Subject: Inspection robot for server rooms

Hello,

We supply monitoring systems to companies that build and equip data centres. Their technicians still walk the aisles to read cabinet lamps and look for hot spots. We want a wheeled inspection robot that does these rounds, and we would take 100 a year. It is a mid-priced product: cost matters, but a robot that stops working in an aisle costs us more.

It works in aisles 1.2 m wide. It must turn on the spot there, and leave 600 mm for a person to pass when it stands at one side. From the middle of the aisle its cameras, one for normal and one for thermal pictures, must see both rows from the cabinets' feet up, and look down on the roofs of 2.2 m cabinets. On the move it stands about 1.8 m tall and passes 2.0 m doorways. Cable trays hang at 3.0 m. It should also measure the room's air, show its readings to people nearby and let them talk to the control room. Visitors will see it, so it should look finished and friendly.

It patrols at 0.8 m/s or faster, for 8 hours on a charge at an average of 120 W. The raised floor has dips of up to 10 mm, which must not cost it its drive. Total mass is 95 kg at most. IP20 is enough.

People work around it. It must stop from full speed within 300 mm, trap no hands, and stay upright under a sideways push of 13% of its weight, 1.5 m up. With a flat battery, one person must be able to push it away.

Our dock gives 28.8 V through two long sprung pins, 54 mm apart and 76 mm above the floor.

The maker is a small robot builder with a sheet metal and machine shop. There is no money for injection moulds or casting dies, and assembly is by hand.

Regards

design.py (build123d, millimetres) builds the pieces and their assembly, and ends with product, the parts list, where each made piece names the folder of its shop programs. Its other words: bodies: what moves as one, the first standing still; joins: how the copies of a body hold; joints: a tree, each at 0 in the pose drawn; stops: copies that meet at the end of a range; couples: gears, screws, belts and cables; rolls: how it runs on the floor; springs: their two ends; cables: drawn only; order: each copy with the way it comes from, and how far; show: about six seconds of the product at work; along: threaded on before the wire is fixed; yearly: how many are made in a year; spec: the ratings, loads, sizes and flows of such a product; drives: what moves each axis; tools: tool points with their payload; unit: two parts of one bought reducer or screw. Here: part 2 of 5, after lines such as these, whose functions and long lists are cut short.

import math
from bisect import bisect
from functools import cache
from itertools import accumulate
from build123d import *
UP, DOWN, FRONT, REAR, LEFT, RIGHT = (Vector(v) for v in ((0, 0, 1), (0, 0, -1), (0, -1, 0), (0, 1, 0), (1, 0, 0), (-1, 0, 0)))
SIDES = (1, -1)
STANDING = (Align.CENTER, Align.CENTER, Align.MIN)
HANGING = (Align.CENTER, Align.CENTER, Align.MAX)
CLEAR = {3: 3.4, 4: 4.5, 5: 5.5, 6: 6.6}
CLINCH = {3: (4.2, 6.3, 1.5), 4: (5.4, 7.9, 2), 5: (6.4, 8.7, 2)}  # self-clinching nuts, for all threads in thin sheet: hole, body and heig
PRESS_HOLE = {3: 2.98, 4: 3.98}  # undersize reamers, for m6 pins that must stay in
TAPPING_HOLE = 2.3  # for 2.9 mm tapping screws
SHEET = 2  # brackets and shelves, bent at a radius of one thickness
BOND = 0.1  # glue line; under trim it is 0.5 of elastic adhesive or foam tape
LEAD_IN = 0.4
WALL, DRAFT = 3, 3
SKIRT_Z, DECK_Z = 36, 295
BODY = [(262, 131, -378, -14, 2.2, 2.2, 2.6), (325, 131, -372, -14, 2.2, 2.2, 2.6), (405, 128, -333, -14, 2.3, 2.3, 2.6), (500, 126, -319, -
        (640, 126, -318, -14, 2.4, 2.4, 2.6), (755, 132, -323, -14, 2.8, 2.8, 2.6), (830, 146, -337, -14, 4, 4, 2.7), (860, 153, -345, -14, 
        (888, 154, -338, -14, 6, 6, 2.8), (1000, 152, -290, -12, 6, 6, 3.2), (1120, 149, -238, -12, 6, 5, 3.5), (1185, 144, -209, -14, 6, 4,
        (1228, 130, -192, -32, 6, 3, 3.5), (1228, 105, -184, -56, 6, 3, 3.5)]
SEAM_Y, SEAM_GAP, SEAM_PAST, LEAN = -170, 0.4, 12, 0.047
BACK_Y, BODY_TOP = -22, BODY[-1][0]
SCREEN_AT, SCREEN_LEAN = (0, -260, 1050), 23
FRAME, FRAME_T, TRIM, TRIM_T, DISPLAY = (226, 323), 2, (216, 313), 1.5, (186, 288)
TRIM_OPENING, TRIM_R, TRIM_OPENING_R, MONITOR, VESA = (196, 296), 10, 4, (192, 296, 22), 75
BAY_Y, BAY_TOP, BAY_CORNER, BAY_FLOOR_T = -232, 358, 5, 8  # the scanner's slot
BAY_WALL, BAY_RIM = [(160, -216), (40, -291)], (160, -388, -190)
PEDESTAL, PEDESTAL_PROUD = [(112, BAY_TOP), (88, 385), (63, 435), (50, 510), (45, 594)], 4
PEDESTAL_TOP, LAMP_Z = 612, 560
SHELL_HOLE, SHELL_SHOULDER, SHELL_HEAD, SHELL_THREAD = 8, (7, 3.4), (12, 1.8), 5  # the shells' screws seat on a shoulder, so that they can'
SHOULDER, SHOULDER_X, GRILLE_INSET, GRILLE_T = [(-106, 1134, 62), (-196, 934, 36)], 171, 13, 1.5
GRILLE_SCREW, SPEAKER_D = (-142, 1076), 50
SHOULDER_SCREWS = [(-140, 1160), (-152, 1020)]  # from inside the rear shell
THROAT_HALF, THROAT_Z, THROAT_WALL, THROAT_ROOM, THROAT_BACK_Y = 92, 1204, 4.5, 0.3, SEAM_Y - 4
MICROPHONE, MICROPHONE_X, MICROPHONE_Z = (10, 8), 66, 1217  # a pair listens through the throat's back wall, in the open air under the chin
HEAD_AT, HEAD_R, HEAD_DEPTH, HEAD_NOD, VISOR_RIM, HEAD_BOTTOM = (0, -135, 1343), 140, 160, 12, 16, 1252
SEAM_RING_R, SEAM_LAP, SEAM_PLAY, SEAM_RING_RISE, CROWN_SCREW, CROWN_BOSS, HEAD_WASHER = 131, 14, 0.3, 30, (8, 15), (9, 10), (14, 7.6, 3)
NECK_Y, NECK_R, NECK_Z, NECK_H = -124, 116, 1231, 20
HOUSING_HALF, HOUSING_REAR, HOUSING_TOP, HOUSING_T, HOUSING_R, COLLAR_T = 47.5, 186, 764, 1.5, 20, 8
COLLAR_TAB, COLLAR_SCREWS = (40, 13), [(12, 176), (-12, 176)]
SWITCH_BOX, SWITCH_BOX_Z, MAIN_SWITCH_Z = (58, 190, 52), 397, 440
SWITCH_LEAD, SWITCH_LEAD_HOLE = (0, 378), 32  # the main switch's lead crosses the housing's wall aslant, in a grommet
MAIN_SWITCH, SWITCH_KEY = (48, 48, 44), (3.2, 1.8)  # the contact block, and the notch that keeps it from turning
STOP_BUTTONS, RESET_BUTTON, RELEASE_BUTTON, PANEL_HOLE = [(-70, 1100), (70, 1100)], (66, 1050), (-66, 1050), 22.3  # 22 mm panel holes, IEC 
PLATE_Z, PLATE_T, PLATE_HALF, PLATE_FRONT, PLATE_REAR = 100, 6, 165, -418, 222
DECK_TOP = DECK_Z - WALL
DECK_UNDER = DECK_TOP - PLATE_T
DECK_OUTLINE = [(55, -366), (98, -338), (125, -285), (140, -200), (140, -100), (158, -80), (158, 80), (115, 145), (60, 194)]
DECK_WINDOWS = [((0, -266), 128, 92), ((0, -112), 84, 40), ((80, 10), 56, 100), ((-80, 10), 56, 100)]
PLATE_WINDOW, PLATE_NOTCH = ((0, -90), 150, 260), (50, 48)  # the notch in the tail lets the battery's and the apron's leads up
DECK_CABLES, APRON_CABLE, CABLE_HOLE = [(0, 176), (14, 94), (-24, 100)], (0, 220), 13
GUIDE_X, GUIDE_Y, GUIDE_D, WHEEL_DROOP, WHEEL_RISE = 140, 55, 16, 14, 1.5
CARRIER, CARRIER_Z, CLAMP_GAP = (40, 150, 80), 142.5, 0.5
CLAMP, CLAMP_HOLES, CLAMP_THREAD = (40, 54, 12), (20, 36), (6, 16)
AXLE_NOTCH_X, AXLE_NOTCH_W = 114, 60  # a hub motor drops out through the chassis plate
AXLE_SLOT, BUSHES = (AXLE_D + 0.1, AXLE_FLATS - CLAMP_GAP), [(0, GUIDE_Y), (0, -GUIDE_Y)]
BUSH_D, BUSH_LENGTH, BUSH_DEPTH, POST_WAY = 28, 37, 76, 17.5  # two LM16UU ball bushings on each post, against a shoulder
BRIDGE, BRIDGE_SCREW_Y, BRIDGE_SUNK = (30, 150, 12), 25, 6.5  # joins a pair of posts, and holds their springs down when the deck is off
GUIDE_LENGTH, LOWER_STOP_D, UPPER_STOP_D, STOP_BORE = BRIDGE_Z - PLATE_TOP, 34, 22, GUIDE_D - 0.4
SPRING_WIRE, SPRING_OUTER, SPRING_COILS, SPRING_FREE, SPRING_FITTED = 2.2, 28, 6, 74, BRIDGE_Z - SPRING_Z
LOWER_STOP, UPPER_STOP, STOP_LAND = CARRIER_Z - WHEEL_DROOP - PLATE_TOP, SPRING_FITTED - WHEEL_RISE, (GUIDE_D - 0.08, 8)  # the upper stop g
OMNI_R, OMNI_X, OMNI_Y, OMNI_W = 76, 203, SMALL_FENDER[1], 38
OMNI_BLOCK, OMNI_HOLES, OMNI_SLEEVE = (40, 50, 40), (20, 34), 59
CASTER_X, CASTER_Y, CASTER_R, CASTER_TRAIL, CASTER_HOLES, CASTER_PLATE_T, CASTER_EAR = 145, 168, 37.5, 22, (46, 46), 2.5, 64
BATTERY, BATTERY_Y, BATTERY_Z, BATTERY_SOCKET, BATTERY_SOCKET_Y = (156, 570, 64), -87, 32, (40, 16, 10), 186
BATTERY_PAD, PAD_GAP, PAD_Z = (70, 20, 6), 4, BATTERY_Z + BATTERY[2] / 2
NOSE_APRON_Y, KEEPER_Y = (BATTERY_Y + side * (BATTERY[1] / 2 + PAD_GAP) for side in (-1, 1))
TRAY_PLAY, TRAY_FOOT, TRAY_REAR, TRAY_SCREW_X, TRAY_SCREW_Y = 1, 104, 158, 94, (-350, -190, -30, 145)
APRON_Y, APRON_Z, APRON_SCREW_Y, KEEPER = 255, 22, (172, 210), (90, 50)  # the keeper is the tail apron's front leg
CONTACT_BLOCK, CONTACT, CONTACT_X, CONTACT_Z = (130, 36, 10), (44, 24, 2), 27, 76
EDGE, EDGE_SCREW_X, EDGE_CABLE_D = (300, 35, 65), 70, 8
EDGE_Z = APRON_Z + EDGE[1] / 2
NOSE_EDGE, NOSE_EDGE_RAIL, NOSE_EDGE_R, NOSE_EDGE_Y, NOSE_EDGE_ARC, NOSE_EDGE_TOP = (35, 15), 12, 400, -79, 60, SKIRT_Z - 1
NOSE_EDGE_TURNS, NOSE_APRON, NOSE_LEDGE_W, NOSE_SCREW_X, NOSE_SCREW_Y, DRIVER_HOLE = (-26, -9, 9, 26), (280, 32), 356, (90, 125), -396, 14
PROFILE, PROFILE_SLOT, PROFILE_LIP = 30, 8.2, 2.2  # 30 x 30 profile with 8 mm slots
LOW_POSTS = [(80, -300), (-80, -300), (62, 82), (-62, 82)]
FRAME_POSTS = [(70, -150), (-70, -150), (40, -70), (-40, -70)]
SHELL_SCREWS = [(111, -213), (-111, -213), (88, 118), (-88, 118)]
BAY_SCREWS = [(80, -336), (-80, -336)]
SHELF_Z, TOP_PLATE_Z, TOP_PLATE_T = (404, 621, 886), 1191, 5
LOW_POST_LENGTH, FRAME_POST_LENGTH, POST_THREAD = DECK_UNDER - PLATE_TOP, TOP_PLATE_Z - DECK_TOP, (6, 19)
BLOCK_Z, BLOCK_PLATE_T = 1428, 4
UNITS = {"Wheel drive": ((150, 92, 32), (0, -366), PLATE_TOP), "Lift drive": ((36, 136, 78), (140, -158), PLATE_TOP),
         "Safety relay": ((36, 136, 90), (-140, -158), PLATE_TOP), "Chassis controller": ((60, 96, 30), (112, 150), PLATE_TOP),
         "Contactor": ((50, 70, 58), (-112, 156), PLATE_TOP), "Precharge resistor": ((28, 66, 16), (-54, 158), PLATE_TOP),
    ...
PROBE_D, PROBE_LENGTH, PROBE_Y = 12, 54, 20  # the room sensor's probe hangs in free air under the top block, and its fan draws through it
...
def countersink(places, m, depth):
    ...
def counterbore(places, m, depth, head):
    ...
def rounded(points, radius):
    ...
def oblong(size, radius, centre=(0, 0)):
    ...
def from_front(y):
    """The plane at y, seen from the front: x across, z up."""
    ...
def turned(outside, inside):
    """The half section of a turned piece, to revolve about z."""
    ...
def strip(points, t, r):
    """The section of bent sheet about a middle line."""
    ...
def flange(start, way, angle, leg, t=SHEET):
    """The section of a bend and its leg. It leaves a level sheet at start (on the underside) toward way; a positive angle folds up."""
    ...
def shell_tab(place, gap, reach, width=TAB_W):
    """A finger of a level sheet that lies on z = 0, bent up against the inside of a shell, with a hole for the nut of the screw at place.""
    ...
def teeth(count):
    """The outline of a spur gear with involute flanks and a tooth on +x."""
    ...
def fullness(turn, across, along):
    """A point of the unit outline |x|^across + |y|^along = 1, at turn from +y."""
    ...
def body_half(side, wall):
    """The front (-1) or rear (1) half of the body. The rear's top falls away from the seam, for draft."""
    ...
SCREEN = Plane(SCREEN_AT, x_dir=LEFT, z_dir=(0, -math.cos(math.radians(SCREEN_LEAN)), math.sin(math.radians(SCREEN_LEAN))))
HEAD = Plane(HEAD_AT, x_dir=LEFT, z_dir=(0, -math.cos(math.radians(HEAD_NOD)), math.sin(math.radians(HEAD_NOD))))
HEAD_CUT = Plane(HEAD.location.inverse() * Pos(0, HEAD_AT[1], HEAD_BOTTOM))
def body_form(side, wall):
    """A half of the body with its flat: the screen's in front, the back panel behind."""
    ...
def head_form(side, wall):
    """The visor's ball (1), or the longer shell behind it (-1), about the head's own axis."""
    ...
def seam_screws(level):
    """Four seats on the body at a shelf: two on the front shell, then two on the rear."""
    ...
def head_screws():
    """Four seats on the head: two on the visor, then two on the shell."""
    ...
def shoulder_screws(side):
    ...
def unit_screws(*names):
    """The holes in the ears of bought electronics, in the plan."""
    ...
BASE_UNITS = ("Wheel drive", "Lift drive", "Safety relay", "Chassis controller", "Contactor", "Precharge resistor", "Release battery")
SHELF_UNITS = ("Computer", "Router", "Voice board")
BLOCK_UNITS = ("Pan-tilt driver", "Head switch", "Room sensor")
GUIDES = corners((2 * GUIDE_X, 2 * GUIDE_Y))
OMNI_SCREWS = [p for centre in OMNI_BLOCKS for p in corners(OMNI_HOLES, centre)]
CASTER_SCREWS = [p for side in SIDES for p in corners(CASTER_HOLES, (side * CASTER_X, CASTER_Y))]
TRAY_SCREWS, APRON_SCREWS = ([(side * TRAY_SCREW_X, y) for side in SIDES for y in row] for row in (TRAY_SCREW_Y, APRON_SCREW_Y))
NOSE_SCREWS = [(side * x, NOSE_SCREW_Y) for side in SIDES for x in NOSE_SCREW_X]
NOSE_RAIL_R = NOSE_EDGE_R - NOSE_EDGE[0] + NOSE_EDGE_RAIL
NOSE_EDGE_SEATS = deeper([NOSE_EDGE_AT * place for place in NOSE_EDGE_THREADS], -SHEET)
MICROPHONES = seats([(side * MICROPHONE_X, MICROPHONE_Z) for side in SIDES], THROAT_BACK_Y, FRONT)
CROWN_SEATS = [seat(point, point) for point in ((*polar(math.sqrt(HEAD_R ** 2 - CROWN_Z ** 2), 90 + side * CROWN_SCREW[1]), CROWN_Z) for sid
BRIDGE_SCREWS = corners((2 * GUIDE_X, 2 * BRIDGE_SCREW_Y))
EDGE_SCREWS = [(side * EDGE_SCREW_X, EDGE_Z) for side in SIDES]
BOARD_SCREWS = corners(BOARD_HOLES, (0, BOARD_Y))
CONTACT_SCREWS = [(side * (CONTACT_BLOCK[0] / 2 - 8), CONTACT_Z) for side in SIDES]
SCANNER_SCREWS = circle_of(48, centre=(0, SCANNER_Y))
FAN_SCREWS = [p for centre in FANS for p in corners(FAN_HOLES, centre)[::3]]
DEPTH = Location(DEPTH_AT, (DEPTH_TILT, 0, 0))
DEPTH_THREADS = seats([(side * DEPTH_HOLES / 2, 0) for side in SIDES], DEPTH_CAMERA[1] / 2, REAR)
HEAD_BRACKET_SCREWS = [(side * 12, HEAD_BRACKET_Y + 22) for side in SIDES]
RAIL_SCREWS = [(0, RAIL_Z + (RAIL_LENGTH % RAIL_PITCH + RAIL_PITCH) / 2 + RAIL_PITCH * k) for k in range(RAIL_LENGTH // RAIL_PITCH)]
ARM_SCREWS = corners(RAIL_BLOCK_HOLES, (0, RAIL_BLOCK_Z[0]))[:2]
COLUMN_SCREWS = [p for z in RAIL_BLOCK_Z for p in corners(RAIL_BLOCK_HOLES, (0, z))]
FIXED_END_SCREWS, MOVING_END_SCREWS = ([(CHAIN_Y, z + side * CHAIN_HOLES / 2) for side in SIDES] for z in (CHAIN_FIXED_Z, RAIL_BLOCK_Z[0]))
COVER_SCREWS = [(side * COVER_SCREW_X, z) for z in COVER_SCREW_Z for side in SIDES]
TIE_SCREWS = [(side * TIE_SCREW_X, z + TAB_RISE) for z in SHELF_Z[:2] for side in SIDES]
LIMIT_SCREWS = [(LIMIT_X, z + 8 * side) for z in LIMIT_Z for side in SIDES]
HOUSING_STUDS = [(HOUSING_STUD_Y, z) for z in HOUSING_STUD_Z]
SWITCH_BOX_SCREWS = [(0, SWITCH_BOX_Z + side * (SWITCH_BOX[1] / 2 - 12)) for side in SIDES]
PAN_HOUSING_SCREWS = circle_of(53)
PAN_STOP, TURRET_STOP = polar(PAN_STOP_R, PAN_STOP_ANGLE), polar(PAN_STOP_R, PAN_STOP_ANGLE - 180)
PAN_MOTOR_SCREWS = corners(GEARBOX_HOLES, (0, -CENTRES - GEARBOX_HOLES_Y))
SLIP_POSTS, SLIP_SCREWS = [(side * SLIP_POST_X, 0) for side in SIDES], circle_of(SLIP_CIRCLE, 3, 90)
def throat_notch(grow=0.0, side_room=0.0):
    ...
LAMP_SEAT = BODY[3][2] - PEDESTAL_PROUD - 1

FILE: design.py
def make_pedestal():
    foot, top = PEDESTAL[0], PEDESTAL[-1]
    with BuildPart() as panel:
        with BuildSketch(from_front(BAY_Y)):
            with BuildLine():
                for side in SIDES:
                    Spline(*((side * x, z) for x, z in PEDESTAL))
                    RadiusArc((side * top[0], top[1]), (side * (top[0] - 19), PEDESTAL_TOP), -side * 19)
                Line((19 - top[0], PEDESTAL_TOP), (top[0] - 19, PEDESTAL_TOP))
                Line((-foot[0], foot[1]), foot)
            make_face()
        extrude(amount=160, dir=FRONT)
        add(body_half(-1, -PEDESTAL_PROUD), mode=Mode.INTERSECT)
        add(body_half(-1, -BOND), mode=Mode.SUBTRACT)
        with Locations(seat((0, LAMP_SEAT, LAMP_Z), FRONT)):
            Cylinder(25, 4, align=HANGING)
            Cylinder(17, 8, align=HANGING)
        drill([seat((0, LAMP_SEAT, LAMP_Z), FRONT)], PANEL_HOLE, 12)
    return panel.part


def make_scanner_floor():
    half, nose, middle = BAY_RIM
    rim = [(half * x, middle - (nose - middle) * y) for x, y in (fullness(math.radians(turn), 2.4, 2.7) for turn in range(95, 266, 10))]
    with BuildPart() as floor:
        with BuildSketch():
            with BuildLine():
                Spline(*rim)
                Polyline(rim[-1], (-137, rim[0][1]), *both_sides([(-134, BAY_Y - 2), (-90, BAY_Y - 2), (-55, -272)]), (137, rim[0][1]), rim[0])
            make_face()
        extrude(amount=BAY_FLOOR_T)
        countersink(seats(BAY_SCREWS, BAY_FLOOR_T), 4, BAY_FLOOR_T)
        countersink(seats(SCANNER_SCREWS, 0, DOWN), 3, BAY_FLOOR_T)
    return floor.part


def make_scanner_hood():
    """The swept-back wall behind the scanner, and the roof that closes the body above it."""
    floor, wall, reach = DECK_Z + BAY_FLOOR_T, both_sides(BAY_WALL), BAY_WALL[0][0]
    with BuildPart() as roof:
        with BuildSketch(Plane.XY.offset(BAY_TOP - WALL)):
            Polygon((reach, -400), *((x, y + 1) for x, y in wall), (-reach, -400), align=None)
        extrude(amount=WALL - 0.4)
        add(body_half(-1, -2), mode=Mode.INTERSECT)
    with BuildPart() as hood:
        with BuildSketch(Plane.XY.offset(floor)):
            Polygon(*wall, *((x, y + WALL) for x, y in reversed(wall)), align=None)
        extrude(amount=BAY_TOP - 0.4 - floor)
        with BuildSketch(from_front(-400)):
            Polygon(*both_sides([(reach, floor), (139, floor + 38), (126, floor + 40), (121, BAY_TOP)]), align=None)
        extrude(amount=220, dir=REAR, mode=Mode.INTERSECT)
        add(roof.part)
        drill([seat((0, BAY_WALL[1][1], floor + 12), FRONT)], 10, WALL)
    return hood.part


def make_screen_frame():
    with BuildPart() as frame:
        extrude(oblong(FRAME, 14), FRAME_T)
        extrude(oblong(DISPLAY, 3), FRAME_T, mode=Mode.SUBTRACT)
    return frame.part


def make_screen_trim():
    with BuildPart() as trim:
        extrude(oblong(TRIM, TRIM_R), TRIM_T)
        extrude(oblong(TRIM_OPENING, TRIM_OPENING_R), TRIM_T, mode=Mode.SUBTRACT)
    return trim.part


def make_throat():
    """The dark recess between the shoulders, open in the middle for the depth camera and its bracket."""
    with BuildPart() as throat:
        extrude(from_front(SEAM_Y - SEAM_GAP) * throat_notch(-BOND, THROAT_ROOM), 40, dir=FRONT)
        add(body_form(-1, 0), mode=Mode.INTERSECT)
        extrude(from_front(THROAT_BACK_Y) * throat_notch(-THROAT_WALL), 40, dir=FRONT, mode=Mode.SUBTRACT)
        with Locations((0, SEAM_Y, THROAT_Z + THROAT_WALL)):
            Box(DEPTH_CAMERA[0] + 2, 14, 30, align=STANDING, mode=Mode.SUBTRACT)
            Box(DEPTH_BRACKET_W + 2, 14, 10, mode=Mode.SUBTRACT)
        drill(MICROPHONES, MICROPHONE[0] + 0.2, THROAT_WALL)
    return throat.part


def teardrop(inset):
    (y1, z1, r1), (y2, z2, r2) = SHOULDER
    along = math.degrees(math.atan2(z1 - z2, y1 - y2))
    spread = 90 + math.degrees(math.asin((r1 - r2) / math.hypot(y1 - y2, z1 - z2)))
    top = [Vector(y1, z1) + polar(r1 - inset, along + turn) for turn in (-spread, 0, spread)]
    low = [Vector(y2, z2) + polar(r2 - inset, along + turn) for turn in (spread, 180, -spread)]
    with BuildSketch() as outline:
        with BuildLine():
            ThreePointArc(*top)
            Line(top[2], low[0])
            ThreePointArc(*low)
            Line(low[2], top[0])
        make_face()
    return outline.face()


SPEAKER_X = SHOULDER_X - GRILLE_T - 2


@cache
def make_left_shoulder():
    face = Plane.YZ.offset(SHOULDER_X)
    with BuildPart() as pod:
        extrude(face * teardrop(0), 62, dir=RIGHT)
        fillet(pod.faces().sort_by(Axis.X)[-1].edges(), 7)
        extrude(face.offset(-GRILLE_T - 2) * teardrop(10), 4, dir=RIGHT, mode=Mode.SUBTRACT)
        extrude(face.offset(-6) * teardrop(3), 60, dir=RIGHT, mode=Mode.SUBTRACT)
        extrude(face * teardrop(GRILLE_INSET), GRILLE_T, dir=RIGHT, mode=Mode.SUBTRACT)
        with Locations(*seats([GRILLE_SCREW], SPEAKER_X, LEFT)):
            Cylinder(4.5, 9, align=HANGING)
        with Locations(*seats(SHOULDER_SCREWS, SPEAKER_X, LEFT)):
            Cylinder(5, 30, align=HANGING)
        drill(seats([GRILLE_SCREW], SHOULDER_X, LEFT), TAPPING_HOLE, 14)
        drill(deeper(shoulder_screws(1), -9), TAPPING_HOLE, 10)
        drill(seats([SHOULDER[0][:2]], SHOULDER_X, LEFT), SPEAKER_D - 6, 6)
        with Locations((0, SEAM_Y - 2, SHOULDER[1][1])):
            Box(2 * BODY[8][1], 100, 600, align=(Align.CENTER, Align.MAX, Align.CENTER), mode=Mode.SUBTRACT)
        add(body_half(1, -BOND), mode=Mode.SUBTRACT)
    return pod.part


def make_right_shoulder():
    with BuildPart() as pod:
        add(mirror(make_left_shoulder(), Plane.YZ, mode=Mode.PRIVATE))
    return pod.part


def make_grille():
    with BuildPart() as grille:
        extrude(teardrop(GRILLE_INSET + 0.3), GRILLE_T)
        holes = [p for d, count in ((0, 1), (14, 6), (28, 12), (42, 18)) for p in circle_of(d, count, 0, SHOULDER[0][:2])]
        drill(seats(holes, GRILLE_T), 3.5, GRILLE_T)
        drill(seats([GRILLE_SCREW], GRILLE_T), CLEAR[3], GRILLE_T)
    return grille.part


def head_holes(side):
    return deeper([HEAD.location.inverse() * place for place in head_screws()[1 - side:3 - side]], -1), SHELL_HOLE, WALL + 2


def head_half(side):
    with BuildPart() as half:
        add(head_form(side, 0))
        split(bisect_by=Plane((0, 0, VISOR_RIM + side * SEAM_GAP / 2), z_dir=UP * side))
        add(head_form(side, WALL), mode=Mode.SUBTRACT)
        split(bisect_by=HEAD_CUT)
        drill(*head_holes(side))
    return half.part


CROWN_HOLES = (deeper(CROWN_SEATS, -1), CLEAR[3], WALL + 2)


def make_visor():
    half = head_half(1)
    with BuildPart() as visor:
        add(half)
        drill(*CROWN_HOLES)
    return visor.part


def make_head_shell():
    return head_half(-1)


def make_seam_ring():
    """Half of it is bonded in the head's shell, and the visor slides over the other half"""
    with BuildPart() as bosses:
        with Locations(*deeper(CROWN_SEATS, WALL + 2 * BOND)):
            Cylinder(CROWN_BOSS[0] / 2, CROWN_BOSS[1], align=HANGING)
    with BuildPart() as ring:
        with BuildSketch(Plane.XZ):
            with Locations((SEAM_RING_R, VISOR_RIM)):
                Rectangle(HEAD_R - SEAM_RING_R, 2 * SEAM_LAP, align=(Align.MIN, Align.CENTER))
        revolve(axis=Axis.Z)
        add(head_form(1, WALL + SEAM_PLAY), mode=Mode.INTERSECT)
        with BuildPart(mode=Mode.SUBTRACT):
            Cylinder(HEAD_R, VISOR_RIM, align=STANDING)
            add(head_form(-1, WALL + BOND), mode=Mode.SUBTRACT)
        split(bisect_by=HEAD_CUT.offset(SEAM_RING_RISE))
        add(bosses.part)
        insert_hole(deeper(CROWN_SEATS, WALL), 3)
    return ring.part


def neck_form(wall):
    with BuildPart() as form:
        with Locations((0, 0, -SEAM_PAST)):
            Cone(NECK_R + 3 - wall, NECK_R - 2 - wall, NECK_H + SEAM_PAST - wall + 0.001, align=STANDING)
        fillet(form.edges().sort_by(Axis.Z)[-1], 8 - wall)
    return form.part


NECK_HOLES = [([(x, y - NECK_Y) for x, y in NECK_POSTS], 11), ([(x, y - NECK_Y) for x, y in HEAD_BRACKET_SCREWS], 9), ([(NECK_CABLE[0], NECK_CABLE[1] - NECK_Y)], 20)]


def make_neck():
    with BuildPart() as neck:
        add(neck_form(0))
        split(bisect_by=Plane.XY)
        add(neck_form(WALL), mode=Mode.SUBTRACT)
        for points, d in NECK_HOLES:
            drill(seats(points, NECK_H + 1), d, WALL + 2)
    return neck.part


def make_mast_housing():
    half, rear = HOUSING_HALF - HOUSING_T / 2, HOUSING_REAR - HOUSING_T / 2
    with BuildPart() as housing:
        section = strip([(-half, BACK_Y + 0.5), (-half, rear), (half, rear), (half, BACK_Y + 0.5)], HOUSING_T, HOUSING_R - HOUSING_T)
        extrude(Plane.XY.offset(DECK_Z + 0.5) * section, HOUSING_TOP - DECK_Z - 0.5, dir=UP)
        with Locations((0, rear, HOUSING_TOP)):
            Box(COLLAR_TAB[0] + 4, 2 * HOUSING_T, 4 * HOUSING_T, align=HANGING, mode=Mode.SUBTRACT)
        top = HOUSING_TOP - HOUSING_T / 2
        tab = strip([(rear, HOUSING_TOP - 5 * HOUSING_T), (rear, top), (HOUSING_REAR - 2 * HOUSING_T - COLLAR_TAB[1], top)], HOUSING_T, HOUSING_T)
        extrude(Plane.YZ * tab, COLLAR_TAB[0] / 2, both=True)
        drill(seats(COLLAR_SCREWS, HOUSING_TOP), TAPPING_HOLE, HOUSING_T)
        for side in SIDES:
            drill(seats(HOUSING_STUDS, side * HOUSING_HALF, LEFT * side), CLEAR[4], HOUSING_T)
        drill(seats(SWITCH_BOX_SCREWS, HOUSING_REAR, REAR), CLEAR[3], HOUSING_T)
        drill(seats([SWITCH_LEAD], HOUSING_REAR, REAR), SWITCH_LEAD_HOLE, HOUSING_T)
    return housing.part


def mast_outline(grow=0.0):
    with BuildSketch() as outline:
        with Locations((0, (MAST_FRONT + MAST_REAR) / 2)):
            Rectangle(2 * (MAST_HALF + grow), MAST_REAR - MAST_FRONT + 2 * grow)
        fillet(outline.vertices().group_by(Axis.Y)[0], MAST_CORNERS[0] + grow)
        fillet(outline.vertices().group_by(Axis.Y)[-1], MAST_CORNERS[1] + grow)
    return outline.face()


def make_mast_sleeve():
    """Bonded round the mast's head and cap; it is open behind, so that the mast's cover comes off."""
    half, front, rear = MAST_HALF + BOND + HOUSING_T / 2, MAST_FRONT - BOND - HOUSING_T / 2, MAST_REAR - MAST_CORNERS[1]
    with BuildPart() as sleeve:
        section = strip([(-half, rear), (-half, front), (half, front), (half, rear)], HOUSING_T, MAST_CORNERS[0] + BOND)
        extrude(Plane.XY.offset(MAST_SLEEVE_Z) * section, MAST_TOP + CAP_T - MAST_SLEEVE_Z, dir=UP)
    return sleeve.part


def make_mast_collar():
    with BuildPart() as collar:
        with BuildSketch() as outline:
            with Locations((0, BACK_Y + 0.5)):
                Rectangle(2 * HOUSING_HALF, HOUSING_REAR - BACK_Y - 0.5, align=(Align.CENTER, Align.MIN))
            fillet(outline.vertices().group_by(Axis.Y)[-1], HOUSING_R)
            add(mast_outline(0.5), mode=Mode.SUBTRACT)
        extrude(amount=COLLAR_T)
        drill(seats(COLLAR_SCREWS, COLLAR_T), CLEAR[3], COLLAR_T)
    return collar.part


def make_switch_box():
    width, height, depth = SWITCH_BOX
    bosses = [(x, z - SWITCH_BOX_Z) for x, z in SWITCH_BOX_SCREWS]
    with BuildPart() as box:
        extrude(oblong((width, height), 10), depth)
        fillet(box.faces().sort_by(Axis.Z)[-1].edges(), 4)
        extrude(oblong((width - 5, height - 5), 7.5), depth - WALL, mode=Mode.SUBTRACT)
        with Locations(*bosses):
            Cylinder(4, depth - 1, align=STANDING)
        drill(seats(bosses, 0, DOWN), TAPPING_HOLE, 12)
        drill(seats([(0, SWITCH_BOX_Z - MAIN_SWITCH_Z)], depth), PANEL_HOLE, WALL)
        with Locations((0, SWITCH_BOX_Z - MAIN_SWITCH_Z, depth)):
            Box(SWITCH_KEY[0], PANEL_HOLE / 2 + SWITCH_KEY[1], WALL, align=(Align.CENTER, Align.MIN, Align.MAX), mode=Mode.SUBTRACT)
    return box.part


# ================================================================ chassis
def make_chassis_plate():
    with BuildPart() as plate:
        extrude(oblong((2 * PLATE_HALF, PLATE_REAR - PLATE_FRONT), 70, (0, (PLATE_REAR + PLATE_FRONT) / 2)), PLATE_T)
        extrude(oblong((2 * CASTER_X + CASTER_EAR, CASTER_EAR), 8, (0, CASTER_Y)), PLATE_T)
        extrude(oblong(PLATE_WINDOW[1:], 12, PLATE_WINDOW[0]), PLATE_T, mode=Mode.SUBTRACT)
        extrude(oblong((PLATE_NOTCH[0], 2 * PLATE_NOTCH[1]), 8, (0, PLATE_REAR)), PLATE_T, mode=Mode.SUBTRACT)
        extrude(oblong((66, 66), 10, (0, LIFT_Y)), PLATE_T, mode=Mode.SUBTRACT)
        extrude([oblong((2 * (PLATE_HALF - AXLE_NOTCH_X), AXLE_NOTCH_W), 6, (side * PLATE_HALF, 0)) for side in SIDES], PLATE_T, mode=Mode.SUBTRACT)
        drill(seats(GUIDES + OMNI_SCREWS, PLATE_T), CLEAR[6], PLATE_T)
        countersink(seats(LOW_POSTS, 0, DOWN), 6, PLATE_T)
        drill(seats(CASTER_SCREWS + TRAY_SCREWS + NOSE_SCREWS + APRON_SCREWS, PLATE_T), 6, PLATE_T)
        drill(seats(unit_screws(*BASE_UNITS), PLATE_T), 4, PLATE_T)
        drill(seats(BOARD_SCREWS, PLATE_T), 3, PLATE_T)
    return plate.part


def make_deck_plate():
    with BuildPart() as plate:
        extrude(rounded(both_sides(DECK_OUTLINE), 12), PLATE_T)
        extrude([oblong(size, 12, centre) for centre, *size in DECK_WINDOWS], PLATE_T, mode=Mode.SUBTRACT)
        countersink(seats(BRIDGE_SCREWS + LOW_POSTS, PLATE_T), 6, PLATE_T)
        drill(seats(FRAME_POSTS, PLATE_T), CLEAR[6], PLATE_T)
        drill(seats(MAST_PORTS + circle_of(HOUSING_CIRCLE, centre=(0, LIFT_Y)), PLATE_T), CLEAR[5], PLATE_T)
        drill(seats(SHELL_SCREWS + BAY_SCREWS, PLATE_T), 4, PLATE_T)
        drill(seats(MAST_DOWELS + [(x, y + LIFT_Y) for x, y in HOUSING_DOWELS], PLATE_T), PRESS_HOLE[DOWEL[0]], PLATE_T)
        drill(seats([(0, LIFT_Y)], PLATE_T), 23, PLATE_T)
        drill(seats(DECK_CABLES, PLATE_T), CABLE_HOLE, PLATE_T)
    return plate.part


def profile_section():
    """30 x 30 slotted profile, whose core takes an M6 thread."""
    half = PROFILE / 2
    with BuildSketch() as section:
        RectangleRounded(PROFILE, PROFILE, 2)
        with PolarLocations(0, 4):
            Polygon(*both_sides([(PROFILE_SLOT / 2, half + 1), (PROFILE_SLOT / 2, half - PROFILE_LIP), (8.2, half - PROFILE_LIP), (8.2, 9.8), (4.2, 5.8)]), align=None, mode=Mode.SUBTRACT)
        with GridLocations(23.2, 23.2, 2, 2):
            Circle(1.6, mode=Mode.SUBTRACT)
        Circle(2.5, mode=Mode.SUBTRACT)
    return section.face()


def profile_post(length):
    with BuildPart() as post:
        extrude(profile_section(), length, dir=UP)
        drill(both_ends([(0, 0)], length), *POST_THREAD)
    return post.part


def make_chassis_post():
    return profile_post(LOW_POST_LENGTH)


def make_frame_post():
    return profile_post(FRAME_POST_LENGTH)


def make_guide_post():
    with BuildPart() as post:
        Cylinder(GUIDE_D / 2, GUIDE_LENGTH, align=STANDING)
        chamfer(post.edges().filter_by(GeomType.CIRCLE), LEAD_IN)
        tap(both_ends([(0, 0)], GUIDE_LENGTH), *POST_THREAD)
    return post.part


BRIDGE_BOLTS, BRIDGE_THREADS = seats(BUSHES, BRIDGE[2]), seats([(0, side * BRIDGE_SCREW_Y) for side in SIDES], BRIDGE[2])


def make_post_bridge():
    with BuildPart() as bridge:
        Box(*BRIDGE, align=STANDING)
        counterbore(BRIDGE_BOLTS, 6, BRIDGE[2], BRIDGE_SUNK)
        drill(BRIDGE_THREADS, 6, BRIDGE[2])
    return bridge.part


def tube(outside, inside, length):
    with BuildPart() as piece:
        with BuildSketch():
            Circle(outside / 2)
            Circle(inside / 2, mode=Mode.SUBTRACT)
        extrude(amount=length)
    return piece.part


def make_lower_stop():
    return tube(LOWER_STOP_D, STOP_BORE, LOWER_STOP)


def make_upper_stop():
    with BuildPart() as stop:
        revolve(turned(*STOP_SLEEVE), Axis.Z)
    return stop.part


def make_wheel_spring():
    return tube(SPRING_OUTER, SPRING_OUTER - 2 * SPRING_WIRE, SPRING_FITTED)


def make_wheel_carrier():
    with BuildPart() as carrier:
        Box(*CARRIER, align=STANDING)
        Box(CARRIER[0], *AXLE_SLOT, align=STANDING, mode=Mode.SUBTRACT)
        drill(seats(BUSHES, 0, DOWN), POST_WAY, CARRIER[2])
        drill(seats(BUSHES, 0, DOWN), BUSH_D, BUSH_DEPTH)
        lead_in(seats(BUSHES, 0, DOWN), BUSH_D)
        tap(seats(corners(CLAMP_HOLES), 0, DOWN), *CLAMP_THREAD)
    return carrier.part


def make_axle_clamp():
    with BuildPart() as clamp:
        extrude(oblong(CLAMP[:2], 5), CLAMP[2])
        drill(seats(corners(CLAMP_HOLES), CLAMP[2]), CLEAR[6], CLAMP[2])
    return clamp.part


OMNI_THREADS = [(seats(corners(OMNI_HOLES), 0), 6, 12), (seats([(0, OMNI_R - PLATE_Z)], OMNI_BLOCK[0] / 2, LEFT), 12, 24)]


def omni_block_outline():
    return oblong(OMNI_BLOCK[:2], 5)


def make_omni_block():
    with BuildPart() as block:
        extrude(omni_block_outline(), -OMNI_BLOCK[2])
        for threads in OMNI_THREADS:
            tap(*threads)
    return block.part


def make_battery_tray():
    """A top hat under the chassis plate, open at both ends."""
    foot, wall = PLATE_Z - SHEET / 2, BATTERY[0] / 2 + TRAY_PLAY + SHEET / 2
    with BuildPart() as tray:
        section = strip(both_sides([(TRAY_FOOT, foot), (wall, foot), (wall, BATTERY_Z - SHEET / 2)]), SHEET, SHEET)
        extrude(from_front(NOSE_APRON_Y) * section, TRAY_REAR - NOSE_APRON_Y, dir=REAR)
        drill(seats(TRAY_SCREWS, PLATE_Z), CLEAR[6], SHEET)
    return tray.part


def make_battery_pad():
    with BuildPart() as pad:
        extrude(oblong(BATTERY_PAD[:2], 3), BATTERY_PAD[2])
    return pad.part

def make_nose_apron():
    """A channel that butts on the tray and ends the battery's way in. Its lower ledge carries the nose's safety edge."""
    top, web, ledge, reach = PLATE_Z - SHEET / 2, NOSE_APRON_Y - SHEET / 2, NOSE_EDGE_TOP + SHEET / 2, NOSE_APRON_Y - NOSE_APRON[1]
    with BuildPart() as apron:
        extrude(Plane.YZ * strip([(reach, top), (web, top), (web, ledge), (reach, ledge)], SHEET, SHEET), NOSE_APRON[0] / 2, both=True)
        with BuildSketch(Plane.XY.offset(NOSE_EDGE_TOP)) as crescent:
            with Locations((0, NOSE_EDGE_Y)):
                Circle(NOSE_RAIL_R)
            with Locations((0, NOSE_APRON_Y - 4 * SHEET)):
                Rectangle(NOSE_LEDGE_W, NOSE_RAIL_R, align=(Align.CENTER, Align.MAX), mode=Mode.INTERSECT)
            fillet(crescent.vertices(), 5)
        extrude(amount=SHEET)
        drill(seats(NOSE_SCREWS, PLATE_Z), CLEAR[6], SHEET)
        drill(seats(NOSE_SCREWS, NOSE_EDGE_TOP, DOWN), DRIVER_HOLE, SHEET)
        drill(NOSE_EDGE_SEATS, CLEAR[4], SHEET)
    return apron.part


def make_tail_apron():
    """Carries the charging contacts and the tail's safety edge, and its keeper holds the battery in."""
    top, web, knee = PLATE_Z - SHEET / 2, APRON_Y + SHEET / 2, (0, KEEPER_Y + 2 * SHEET, PLATE_Z - SHEET)
    with BuildPart() as apron:
        extrude(Plane.YZ * strip([(TRAY_REAR + SHEET, top), (web, top), (web, APRON_Z)], SHEET, SHEET), TRAY_FOOT, both=True)
        with Locations(knee):
            Box(KEEPER[0] + 2 * SHEET, KEEPER_Y - TRAY_REAR + 2 * SHEET, SHEET, align=(Align.CENTER, Align.MAX, Align.MIN), mode=Mode.SUBTRACT)
        extrude(flange(knee, FRONT, -90, KEEPER[1]), KEEPER[0] / 2, both=True)
        drill(seats(APRON_SCREWS, PLATE_Z), CLEAR[6], SHEET)
        drill(seats([APRON_CABLE], PLATE_Z), LOOM_HOLE, SHEET)
        drill(seats(CONTACT_SCREWS, APRON_Y + SHEET, REAR), CLINCH[4][0], SHEET)
        drill(seats([(side * CONTACT_X, CONTACT_Z) for side in SIDES], APRON_Y + SHEET, REAR), 24, SHEET)
        drill(seats(EDGE_SCREWS, APRON_Y + SHEET, REAR), CLEAR[5], SHEET)
        drill(seats([(0, EDGE_Z)], APRON_Y + SHEET, REAR), EDGE_CABLE_D, SHEET)
    return apron.part


CONTACT_HOLES = [(14 * side, 0) for side in SIDES]

CONTACT_BLOCK_BOLTS, CONTACT_BLOCK_THREADS, CONTACT_BLOCK_LEADS = (seats(points, CONTACT_BLOCK[2]) for points in (
    [(x, 0) for x, _ in CONTACT_SCREWS], [(side * CONTACT_X + x, y) for side in SIDES for x, y in CONTACT_HOLES], [(side * CONTACT_X, 0) for side in SIDES]))
CONTACT_LEAD_D, HEAD_SUNK = 10, 4


def contact_block_outline():
    return oblong(CONTACT_BLOCK[:2], 5)


def make_contact_block():
    with BuildPart() as block:
        extrude(contact_block_outline(), CONTACT_BLOCK[2])
        counterbore(CONTACT_BLOCK_BOLTS, 4, CONTACT_BLOCK[2], HEAD_SUNK)
        drill(CONTACT_BLOCK_THREADS, 3, CONTACT_BLOCK[2])
        drill(CONTACT_BLOCK_LEADS, CONTACT_LEAD_D, CONTACT_BLOCK[2])
    return block.part


def make_charging_contact():
    with BuildPart() as contact:
        extrude(oblong(CONTACT[:2], 4), CONTACT[2])
        countersink(seats(CONTACT_HOLES, CONTACT[2]), 3, CONTACT[2])
    return contact.part


def make_power_board():
    with BuildPart() as board:
        Box(*BOARD, align=STANDING)
        drill(seats(corners(BOARD_HOLES), BOARD[2]), 3.2, BOARD[2])
        drill(seats([MAIN_FUSE], BOARD[2]), 2.4, BOARD[2])  # the fuse holder's peg
    return board.part


# ================================================================ body frame
def post_screws(level):
    return [seat((x, y - PROFILE / 2 - SHEET, level - POST_TAB[1] + 8), FRONT) for x, y in FRAME_POSTS]


def shelf(level):
    """A steel shelf with a lanced tab at each post and four fingers for the shells. The lower two reach back to the mast."""
    below = Pos(0, 0, -SHELF_Z[level])
    tie = [(TIE_HALF, -44), (TIE_HALF, MAST_FRONT - 2 * SHEET)] if level < 2 else []
    with BuildPart() as piece:
        with BuildSketch():
            Polygon(*both_sides(SHELF_OUTLINE + tie), align=None)
            with Locations(*((x, y - 1.75) for x, y in FRAME_POSTS)):
                Rectangle(PROFILE + 1, PROFILE + 4.5, mode=Mode.SUBTRACT)
            add(oblong((30, 30), 8, SHELF_WINDOW), mode=Mode.SUBTRACT)
        extrude(amount=SHEET)
        for x, y in FRAME_POSTS:
            extrude(flange((x, y - PROFILE / 2 - 2 * SHEET, 0), REAR, -90, POST_TAB[1]), POST_TAB[0] / 2, both=True)
        drill([below * place for place in post_screws(SHELF_Z[level])], CLEAR[6], SHEET)
        for place in seam_screws(level):
            shell_tab(below * place, TAB_GAP, abs(place.position.X) - 96)
        if tie:
            extrude(flange((0, tie[1][1], 0), REAR, 90, TAB_RISE + 4), TIE_HALF, both=True)
            drill(seats([(side * TIE_SCREW_X, TAB_RISE) for side in SIDES], MAST_FRONT, REAR), CLEAR[5], SHEET)
        else:
            drill(seats(FANS, SHEET), FAN[0] - 5, SHEET)
            drill(seats(FAN_SCREWS, SHEET), CLINCH[3][0], SHEET)
            drill(seats(BRACKET_SCREWS, SHEET), CLEAR[5], SHEET)
        drill(seats(unit_screws(SHELF_UNITS[level]), SHEET), CLINCH[4][0], SHEET)
        drill(seats(LOOM_HOLES, SHEET), LOOM_HOLE, SHEET)
    return piece.part


def make_lower_shelf():
    return shelf(0)


def make_middle_shelf():
    return shelf(1)


def make_upper_shelf():
    return shelf(2)


MONITOR_BACK = SCREEN.offset(-MONITOR[2])
VESA_SEATS = [MONITOR_BACK.location * place for place in seats(corners((VESA, VESA)), -SHEET, DOWN)]


def make_screen_bracket():
    """Leans from the upper shelf to the top plate, and carries the monitor by its VESA 75 holes."""
    foot, ears, middle = SHELF_Z[2] + 1.5 * SHEET, TOP_PLATE_Z - SHEET / 2, MONITOR_BACK.offset(-SHEET / 2)
    knees = [(middle.origin.Y + (z - middle.origin.Z) * math.tan(math.radians(SCREEN_LEAN)), z) for z in (foot, ears)]
    with BuildPart() as bracket:
        extrude(Plane.YZ * strip([(BRACKET_SCREWS[0][1] + 14, foot), *knees, (EAR_SCREWS[0][1] + 8, ears)], SHEET, SHEET), BRACKET_W / 2, both=True)
        extrude(middle * oblong((BRACKET_W - 2 * BRACKET_EAR_W, 100), 8, (0, 160)), 40, both=True, mode=Mode.SUBTRACT)
        drill(seats(EAR_SCREWS, TOP_PLATE_Z), CLEAR[4], SHEET)
        drill(VESA_SEATS, CLEAR[4], SHEET)
        drill(seats(BRACKET_SCREWS, foot + SHEET / 2), CLINCH[5][0], SHEET)
        drill([MONITOR_BACK.location * Pos(0, -85)], 40, SHEET)
    return bracket.part


def make_top_plate():
    with BuildPart() as plate:
        extrude(rounded(both_sides([(92, -169), (92, -110), (60, -50)]), 8), TOP_PLATE_T)
        drill(seats(FRAME_POSTS, TOP_PLATE_T), CLEAR[6], TOP_PLATE_T)
        drill(seats(NECK_POSTS, TOP_PLATE_T), 5, TOP_PLATE_T)
        drill(seats(EAR_SCREWS + DEPTH_SCREWS, TOP_PLATE_T), 4, TOP_PLATE_T)
        drill(seats([NECK_CABLE], TOP_PLATE_T), LOOM_HOLE, TOP_PLATE_T)
    return plate.part


TOP_PLATE_TOP = TOP_PLATE_Z + TOP_PLATE_T
DEPTH_BACK = DEPTH * seat((0, DEPTH_CAMERA[1] / 2, 0), REAR)
DEPTH_SEATS = deeper([DEPTH * place for place in DEPTH_THREADS], -SHEET)


def make_depth_bracket():
    foot, middle = TOP_PLATE_TOP + SHEET / 2, Plane(DEPTH_BACK).offset(SHEET / 2).origin
    leg = [(middle.Y - (z - middle.Z) * math.tan(math.radians(DEPTH_TILT)), z) for z in (foot, middle.Z + 10)]
    with BuildPart() as bracket:
        extrude(Plane.YZ * strip([(DEPTH_SCREWS[0][1] + 8, foot), *leg], SHEET, SHEET), DEPTH_BRACKET_W / 2, both=True)
        drill(seats(DEPTH_SCREWS, foot + SHEET / 2), CLEAR[4], SHEET)
        drill(DEPTH_SEATS, CLEAR[3], SHEET)
        drill(deeper([DEPTH_BACK], -SHEET), 14, SHEET)
    return bracket.part


HEAD_PLATE_Z = NECK_Z + NECK_H


def make_head_plate():
    with BuildPart() as plate:
        with BuildSketch():
            with Locations((0, HEAD_AT[1])):
                Circle(HEAD_PLATE_R)
        extrude(amount=SHEET)
        for place in head_screws():
            shell_tab(Pos(0, 0, -HEAD_PLATE_Z) * place, HEAD_TAB_GAP, 40, 14)
        drill(seats(NECK_POSTS, SHEET), CLEAR[5], SHEET)
        drill(seats([NECK_CABLE], SHEET), 32, SHEET)
        drill(seats(HEAD_BRACKET_SCREWS, SHEET), CLINCH[4][0], SHEET)
    return plate.part


HEAD_CAMERA_SCREWS = [(side * 14, HEAD_CAMERA_Z) for side in SIDES]


def make_head_bracket():
    foot = HEAD_PLATE_Z + 1.5 * SHEET
    with BuildPart() as bracket:
        section = strip([(HEAD_BRACKET_Y + 32, foot), (HEAD_BRACKET_Y + SHEET / 2, foot), (HEAD_BRACKET_Y + SHEET / 2, HEAD_CAMERA_Z + 20)], SHEET, SHEET)
        extrude(Plane.YZ * section, HEAD_CAMERA[0] / 2, both=True)
        drill(seats(HEAD_BRACKET_SCREWS, foot + SHEET / 2), CLEAR[4], SHEET)
        drill(seats(HEAD_CAMERA_SCREWS, HEAD_BRACKET_Y + SHEET, REAR), CLEAR[3], SHEET)
        drill(seats([(0, HEAD_CAMERA_Z)], HEAD_BRACKET_Y + SHEET, REAR), RJ45_HOLE, SHEET)
    return bracket.part


# ================================================================ lift
def mast_section():
    """An open channel with ribs for the rail and the housing's studs, four screw ports, and lips for the cover."""
    inside, ledge = MAST_HALF - MAST_WALL, MAST_REAR - MAST_COVER_T
    with BuildSketch() as section:
        add(mast_outline())
        room = [(10, RAIL_Y + RAIL_SHOULDER), (10, MAST_FRONT + MAST_WEB), (inside - 6, MAST_FRONT + MAST_WEB), (inside, RAIL_Y + 4), (inside, ledge - MAST_LIP_T), (MAST_LIP, ledge - MAST_LIP_T), (MAST_LIP, ledge),
                (MAST_COVER_HALF + 0.3, ledge), (MAST_COVER_HALF + 0.3, MAST_REAR + 1)]
        Polygon(*both_sides(room), align=None, mode=Mode.SUBTRACT)
        with Locations(*((side * (MAST_HALF - STUD_RIB[1] / 2), HOUSING_STUD_Y) for side in SIDES)):
            Rectangle(STUD_RIB[1], STUD_RIB[0])
        with Locations(*MAST_PORTS):
            Circle(4.8)
            Circle(2.1, mode=Mode.SUBTRACT)
    return section.face()


MAST_DOWEL_SEATS = seats(MAST_DOWELS, 0, DOWN)
CHAIN_END_HOLES = ([ON_MAST * place for place in seats(FIXED_END_SCREWS, -MAST_HALF, RIGHT)], 3, MAST_WALL)


def make_mast():
    with BuildPart() as mast:
        extrude(mast_section(), MAST_LENGTH)
        with Locations((-RAIL[0] / 2, RAIL_Y, 0)):
            Box(RAIL_SEAT_W, RAIL_SHOULDER, MAST_LENGTH, align=Align.MIN, mode=Mode.SUBTRACT)
        dowel_holes(MAST_DOWEL_SEATS)
        countersink(*CHAIN_END_HOLES)
        drill(both_ends(MAST_PORTS, MAST_LENGTH), *PORT_THREAD)
        for places, m, depth, blind in mast_threads():
            (tap if blind else drill)([ON_MAST * place for place in places], m, depth)
    return mast.part


def mast_threads():
    """(seats, thread, depth, blind) of the holes across the mast."""
    return [(seats(RAIL_SCREWS, RAIL_Y, REAR), 4, 6, True), (seats(COVER_SCREWS, MAST_REAR - MAST_COVER_T, REAR), 3, MAST_LIP_T, False),
            (seats(TIE_SCREWS, MAST_FRONT, FRONT), 5, MAST_WEB, False), (seats(LIMIT_SCREWS, MAST_FRONT, FRONT), 3, MAST_WEB, False),
            ([place for side in SIDES for place in seats(HOUSING_STUDS, side * MAST_HALF, LEFT * side)], 4, STUD_RIB[1], False)]


def make_mast_cover():
    with BuildPart() as cover:
        Box(2 * MAST_COVER_HALF, MAST_LENGTH - 1, MAST_COVER_T, align=(Align.CENTER, Align.MIN, Align.MIN))
        countersink(seats([(x, z - DECK_TOP - 0.5) for x, z in COVER_SCREWS], MAST_COVER_T), 3, MAST_COVER_T)
    return cover.part


def column_section():
    """A square tube round the screw's bore, with four screw ports on its webs and four ways for cables."""
    with BuildSketch() as section:
        RectangleRounded(COLUMN, COLUMN, 4)
        Rectangle(COLUMN - 2 * COLUMN_WALL, COLUMN - 2 * COLUMN_WALL, mode=Mode.SUBTRACT)
        Circle(COLUMN_BORE / 2 + 2)
        Rectangle(NUT_CIRCLE, 3, rotation=45)
        Rectangle(NUT_CIRCLE, 3, rotation=-45)
        with Locations(*circle_of(COLUMN * 0.99)):
            Rectangle(8, 8)
        with Locations(*circle_of(NUT_CIRCLE)):
            Circle(4.4)
            Circle(2.1, mode=Mode.SUBTRACT)
        Circle(COLUMN_BORE / 2, mode=Mode.SUBTRACT)
    return section.face()


COLUMN_LENGTH = BLOCK_Z - COLUMN_Z
COLUMN_SEATS = seats([(x, z - COLUMN_Z) for x, z in COLUMN_SCREWS], COLUMN / 2, REAR)


def column_window():
    return from_front(COLUMN / 2) * oblong(COLUMN_WINDOW, 4, (0, COLUMN_WINDOW_Z - COLUMN_Z))


def make_lift_column():
    with BuildPart() as column:
        extrude(column_section(), COLUMN_LENGTH)
        drill(both_ends(circle_of(NUT_CIRCLE), COLUMN_LENGTH), *PORT_THREAD)
        drill(COLUMN_SEATS, CLEAR[4], COLUMN)
        extrude(column_window(), COLUMN_WALL + 1, dir=FRONT, mode=Mode.SUBTRACT)
    return column.part


ARM_BOLTS, ARM_THREADS = seats(ARM_SCREWS, LIFT_Y + COLUMN / 2 + CHAIN_ARM[1], REAR), (seats(MOVING_END_SCREWS, CHAIN_ARM_X, LEFT), 3, 7)
ARM_AT = (CHAIN_ARM_X - CHAIN_ARM[0] / 2, LIFT_Y + (COLUMN + CHAIN_ARM[1]) / 2, RAIL_BLOCK_Z[0])


def make_chain_arm():
    """Carries the energy chain's moving end on two of the column's screws"""
    with BuildPart() as arm:
        with Locations(ARM_AT):
            Box(*CHAIN_ARM)
        drill(ARM_BOLTS, CLEAR[4], CHAIN_ARM[1])
        tap(*ARM_THREADS)
    return arm.part


def cap_window():
    return oblong((COLUMN + 0.8, COLUMN + 0.8), 4.4, (0, LIFT_Y))


def make_mast_cap():
    with BuildPart() as cap:
        extrude(mast_outline(), CAP_T)
        extrude(cap_window(), CAP_T, mode=Mode.SUBTRACT)
        drill(seats([*MAST_PORTS, GUARD_CABLE], CAP_T), CLEAR[5], CAP_T)
    return cap.part


def make_wiper():
    with BuildPart() as wiper:
        extrude(oblong((COLUMN + 12, COLUMN + 12), 8), WIPER_T)
        extrude(oblong((COLUMN - 2 * WIPER_GRIP, COLUMN - 2 * WIPER_GRIP), 4 - WIPER_GRIP), WIPER_T, mode=Mode.SUBTRACT)
    return wiper.part


def make_lower_buffer():
    return tube(36, 23, BUFFER_T)


def make_upper_buffer():
    with BuildPart() as buffer:
        extrude(oblong((RAIL_BLOCK[0], 20), 3), BUFFER_T)
    return buffer.part


MOTOR_THREADS = (seats(circle_of(MOTOR_CIRCLE), 0, DOWN), 5, LIFT_HOUSING[0][0][1])
HOUSING_THREADS = (seats(circle_of(HOUSING_CIRCLE), DECK_UNDER - RINGS_PROUD - MOTOR_Z), 5, 12)
HOUSING_DOWEL_SEATS = seats(HOUSING_DOWELS, DECK_UNDER - RINGS_PROUD - MOTOR_Z)
# Ways for a key: to the coupling's screws, and to the mast's.
KEY_WAYS = [(seats(COUPLING_WINDOWS, LIFT_HOUSING[0][1][0] / 2, REAR), 12, 15), (seats([(x, y - LIFT_Y) for x, y in MAST_PORTS[2:]], 0, DOWN), 5.5, LIFT_HOUSING[0][0][1])]


def make_lift_housing():
    with BuildPart() as housing:
        revolve(turned(*LIFT_HOUSING), Axis.Z)
        tap(*HOUSING_THREADS)
        dowel_holes(HOUSING_DOWEL_SEATS)
        for holes in (MOTOR_THREADS, *KEY_WAYS):
            drill(*holes)
    return housing.part


def make_screw_guide():
    with BuildPart() as guide:
        revolve(turned(*SCREW_GUIDE), Axis.Z)
    return guide.part


# ================================================================ top block, pan and tilt
BLOCK_FLOOR = BLOCK_Z + BLOCK_PLATE_T
BLOCK_LID = BLOCK_TOP - BLOCK_PLATE_T
SLEEVE_LENGTH, FLOOR_CABLE = BLOCK_LID - BLOCK_FLOOR, (0, LIFT_Y + 14.5)
SLEEVE_INSERTS, PROBE_AT = both_ends(corners(BLOCK_PORTS), SLEEVE_LENGTH), (UNITS["Room sensor"][1][0], UNITS["Room sensor"][1][1] + PROBE_Y)


def block_section():
    with BuildSketch() as section:
        RectangleRounded(*BLOCK, 6)
        RectangleRounded(BLOCK[0] - 2 * BLOCK_WALL, BLOCK[1] - 2 * BLOCK_WALL, 6 - BLOCK_WALL, mode=Mode.SUBTRACT)
        with Locations(*corners(BLOCK_PORTS)):
            Circle(5)
        fillet(section.vertices().filter_by(lambda v: 1 < min(BLOCK[0] / 2 - abs(v.X), BLOCK[1] / 2 - abs(v.Y)) < BLOCK_WALL + 1e-4), 1)
    return section.face()


def make_block_sleeve():
    with BuildPart() as sleeve:
        extrude(block_section(), SLEEVE_LENGTH)
        insert_hole(SLEEVE_INSERTS, 4)
        drill(seats(BLOCK_VENTS, BLOCK[1] / 2, REAR), 4.5, BLOCK_WALL)
    return sleeve.part


def make_block_floor():
    with BuildPart() as floor:
        extrude(oblong(BLOCK, 6, (0, BLOCK_Y)), BLOCK_PLATE_T)
        countersink(seats(corners(BLOCK_PORTS, (0, BLOCK_Y)), 0, DOWN), 4, BLOCK_PLATE_T)
        drill(seats(circle_of(NUT_CIRCLE, centre=(0, LIFT_Y)), BLOCK_PLATE_T), CLEAR[5], BLOCK_PLATE_T)
        drill(seats([FLOOR_CABLE, PROBE_AT], BLOCK_PLATE_T), CABLE_HOLE, BLOCK_PLATE_T)
        drill(seats(unit_screws(*BLOCK_UNITS), BLOCK_PLATE_T), 4, BLOCK_PLATE_T)
    return floor.part


def make_block_lid():
    """Its origin is on the pan axis."""
    with BuildPart() as lid:
        extrude(oblong(BLOCK, 6, (0, BLOCK_Y - PAN_Y)), BLOCK_PLATE_T)
        countersink(seats(corners(BLOCK_PORTS, (0, BLOCK_Y - PAN_Y)), BLOCK_PLATE_T), 4, BLOCK_PLATE_T)
        countersink(seats(PAN_MOTOR_SCREWS, BLOCK_PLATE_T), 3, BLOCK_PLATE_T)
        drill(seats(PAN_HOUSING_SCREWS + SLIP_POSTS, BLOCK_PLATE_T), 3, BLOCK_PLATE_T)
        drill(seats([(0, 0)], BLOCK_PLATE_T), PAN_HOUSING[0][0][0] + 0.3, BLOCK_PLATE_T)
    return lid.part


def make_slip_ring_plate():
    """Hangs from the lid on two standoffs; its origin is on the pan axis"""
    with BuildPart() as plate:
        extrude(oblong(SLIP_PLATE[:2], 8), SLIP_PLATE[2])
        drill(seats([(0, 0)], SLIP_PLATE[2]), SLIP_ROTOR[0] + 4, SLIP_PLATE[2])
        drill(seats(SLIP_SCREWS, SLIP_PLATE[2]), 3, SLIP_PLATE[2])
        drill(seats(SLIP_POSTS, SLIP_PLATE[2]), CLEAR[3], SLIP_PLATE[2])
    return plate.part


PAN_HOUSING_TOP = sum(length for _, length in PAN_HOUSING[0])
PAN_SHAFT_TOP = sum(length for _, length in PAN_SHAFT[0])
GEAR_LENGTH = GEAR_BLANK[1][0][1]
PAN_HOUSING_SUNK = (seats(PAN_HOUSING_SCREWS, PAN_HOUSING_TOP), 3, PAN_HOUSING[0][1][1])
PAN_STOP_HOLE = (seats([PAN_STOP], PAN_HOUSING_TOP), PRESS_HOLE[PAN_PIN[0]], PAN_HOUSING[0][1][1])
TURRET_STOP_HOLE = (seats([TURRET_STOP], TURRET_BOTTOM, DOWN), PRESS_HOLE[PAN_PIN[0]], TURRET_FLOOR)
PAN_SHAFT_SUNK = (seats(corners(TURRET_FOOT), PAN_SHAFT_TOP - PAN_SHAFT[0][2][1], DOWN), 3, PAN_SHAFT[0][2][1])
FLAT_X, FLAT_W, PAN_FLAT_Z = AXIS_BEARING[0] / 2 - SHAFT_FLAT, 6, 1 + GEAR_SET_Z


def make_pan_housing():
    with BuildPart() as housing:
        revolve(turned(*PAN_HOUSING), Axis.Z)
        countersink(*PAN_HOUSING_SUNK)
        drill(*PAN_STOP_HOLE)
    return housing.part


def shaft_flat(z):
    """The seat of a gear's set screw, on the +x side of a shaft."""
    with Locations((FLAT_X, 0, z)):
        Box(2, 12, FLAT_W, align=(Align.MIN, Align.CENTER, Align.CENTER), mode=Mode.SUBTRACT)


def make_pan_shaft():
    with BuildPart() as shaft:
        revolve(turned(*PAN_SHAFT), Axis.Z)
        shaft_flat(PAN_FLAT_Z)
        countersink(*PAN_SHAFT_SUNK)
    return shaft.part


TILT_GEAR_Z, TILT_BORE = TILT_SHAFT[0][0][1] + TILT_SHAFT[0][1][1], TILT_SHAFT[1][0][0]
TILT_FLAT_Z, YOKE_THREADS = TILT_GEAR_Z + GEAR_SET_Z, (both_ends(circle_of(YOKE_CIRCLE), 2 * YOKE_HALF), 3, 7)
GEAR_SET_HOLE, GEAR_PIN_HOLE = ([seat((GEAR_BLANK[0][1][0] / 2, 0, GEAR_SET_Z), LEFT)], 4, 5.5), (seats([(-GEAR_PIN_R, 0)], GEAR_W), PRESS_HOLE[3], GEAR_W)
PINION_SET_HOLE = ([seat((PINION_BLANK[0][0][0] / 2, 0, PINION_SET_Z), LEFT)], 3, 4.6)


CABLE_SEAT_Z, CABLE_SEAT_W = YOKE_HALF + sum(CABLE_SEAT) / 2, CABLE_SEAT[1] - CABLE_SEAT[0]
CABLE_GUIDE_THREAD = ([seat((CABLE_SEAT_R, 0, YOKE_HALF + CABLE_GUIDE_SCREW[0]), LEFT)], 3, CABLE_SEAT_R - TILT_BORE / 2 + 0.5)
CABLE_TURN = (CAMERA_LEAD_X[0] - CABLE_BEND, CABLE_GUIDE_Y[1])  # the leads turn about this point of the guide, from across the shaft to along it


def shaft_window():
    """Where the camera leads enter the tilt shaft's bore, under their guide."""
    return Plane.YZ * oblong((7, 20), 3.4, (0, 23))


def make_tilt_shaft():
    with BuildPart() as shaft:
        revolve(turned(*TILT_SHAFT), Axis.Z)
        shaft_flat(TILT_FLAT_Z)
        tap(*YOKE_THREADS)
        with Locations((CABLE_SEAT_R, 0, CABLE_SEAT_Z)):
            Box(5, 24, CABLE_SEAT_W, align=(Align.MIN, Align.CENTER, Align.CENTER), mode=Mode.SUBTRACT)
        extrude(shaft_window(), 13, dir=LEFT, mode=Mode.SUBTRACT)
        drill(*CABLE_GUIDE_THREAD)
    return shaft.part


def make_cable_guide():
    """Lies in the tilt shaft's seat, along x. The groove in its underside clamps the camera leads, and turns them into the window"""
    inner, width = CABLE_BEND - CAMERA_LEAD / 2 - 0.2, 2 * CAMERA_LEAD + 0.4
    with BuildPart() as guide:
        extrude(oblong((CABLE_SEAT_W - 0.4, CABLE_GUIDE_Y[1] - CABLE_GUIDE_Y[0]), 2, (sum(CABLE_SEAT) / 2, sum(CABLE_GUIDE_Y) / 2)), CABLE_GUIDE_T)
        with BuildSketch():
            with Locations(CABLE_TURN):
                Circle(inner + width)
                Circle(inner, mode=Mode.SUBTRACT)
                Rectangle(2 * CABLE_BEND, 2 * CABLE_BEND, align=(Align.MIN, Align.MAX), mode=Mode.INTERSECT)
            with Locations((CABLE_TURN[0], CABLE_TURN[1] - inner)):
                Rectangle(CABLE_BEND, width, align=Align.MAX)
        extrude(amount=CABLE_GROOVE, mode=Mode.SUBTRACT)
        fillet(guide.faces().sort_by(Axis.Y)[-1].edges().filter_by(Axis.X).group_by(Axis.Z)[1], 1.5)
        drill(seats([CABLE_GUIDE_SCREW], CABLE_GUIDE_T), CLEAR[3], CABLE_GUIDE_T)
    return guide.part


def make_axis_gear():
    with BuildPart() as gear:
        revolve(turned(*GEAR_BLANK), Axis.Z)
        with BuildSketch():
            Circle(GEAR_BLANK[0][0][0])
            add(teeth(GEAR_TEETH), mode=Mode.SUBTRACT)
        extrude(amount=GEAR_W, mode=Mode.SUBTRACT)
        drill(*GEAR_SET_HOLE)
        drill(*GEAR_PIN_HOLE)
    return gear.part


def make_pinion():
    with BuildPart() as pinion:
        revolve(turned(*PINION_BLANK), Axis.Z)
        with BuildSketch(Plane.XY.offset(PINION_BLANK[0][0][1])):
            Circle(PINION_BLANK[0][1][0])
            add(teeth(PINION_TEETH), mode=Mode.SUBTRACT)
        extrude(amount=PINION_W, mode=Mode.SUBTRACT)
        drill(*PINION_SET_HOLE)
    return pinion.part


TILT_STOPS = [polar(GEAR_PIN_R, 270 + turn) for turn in (TILT_DOWN + TILT_STOP_PAST, -TILT_UP - TILT_STOP_PAST)]
TILT_MOTOR_SCREWS = corners(GEARBOX_HOLES, (TILT_PINION[0], TILT_PINION[1] + GEARBOX_HOLES_Y))
TURRET_CABLE = 12
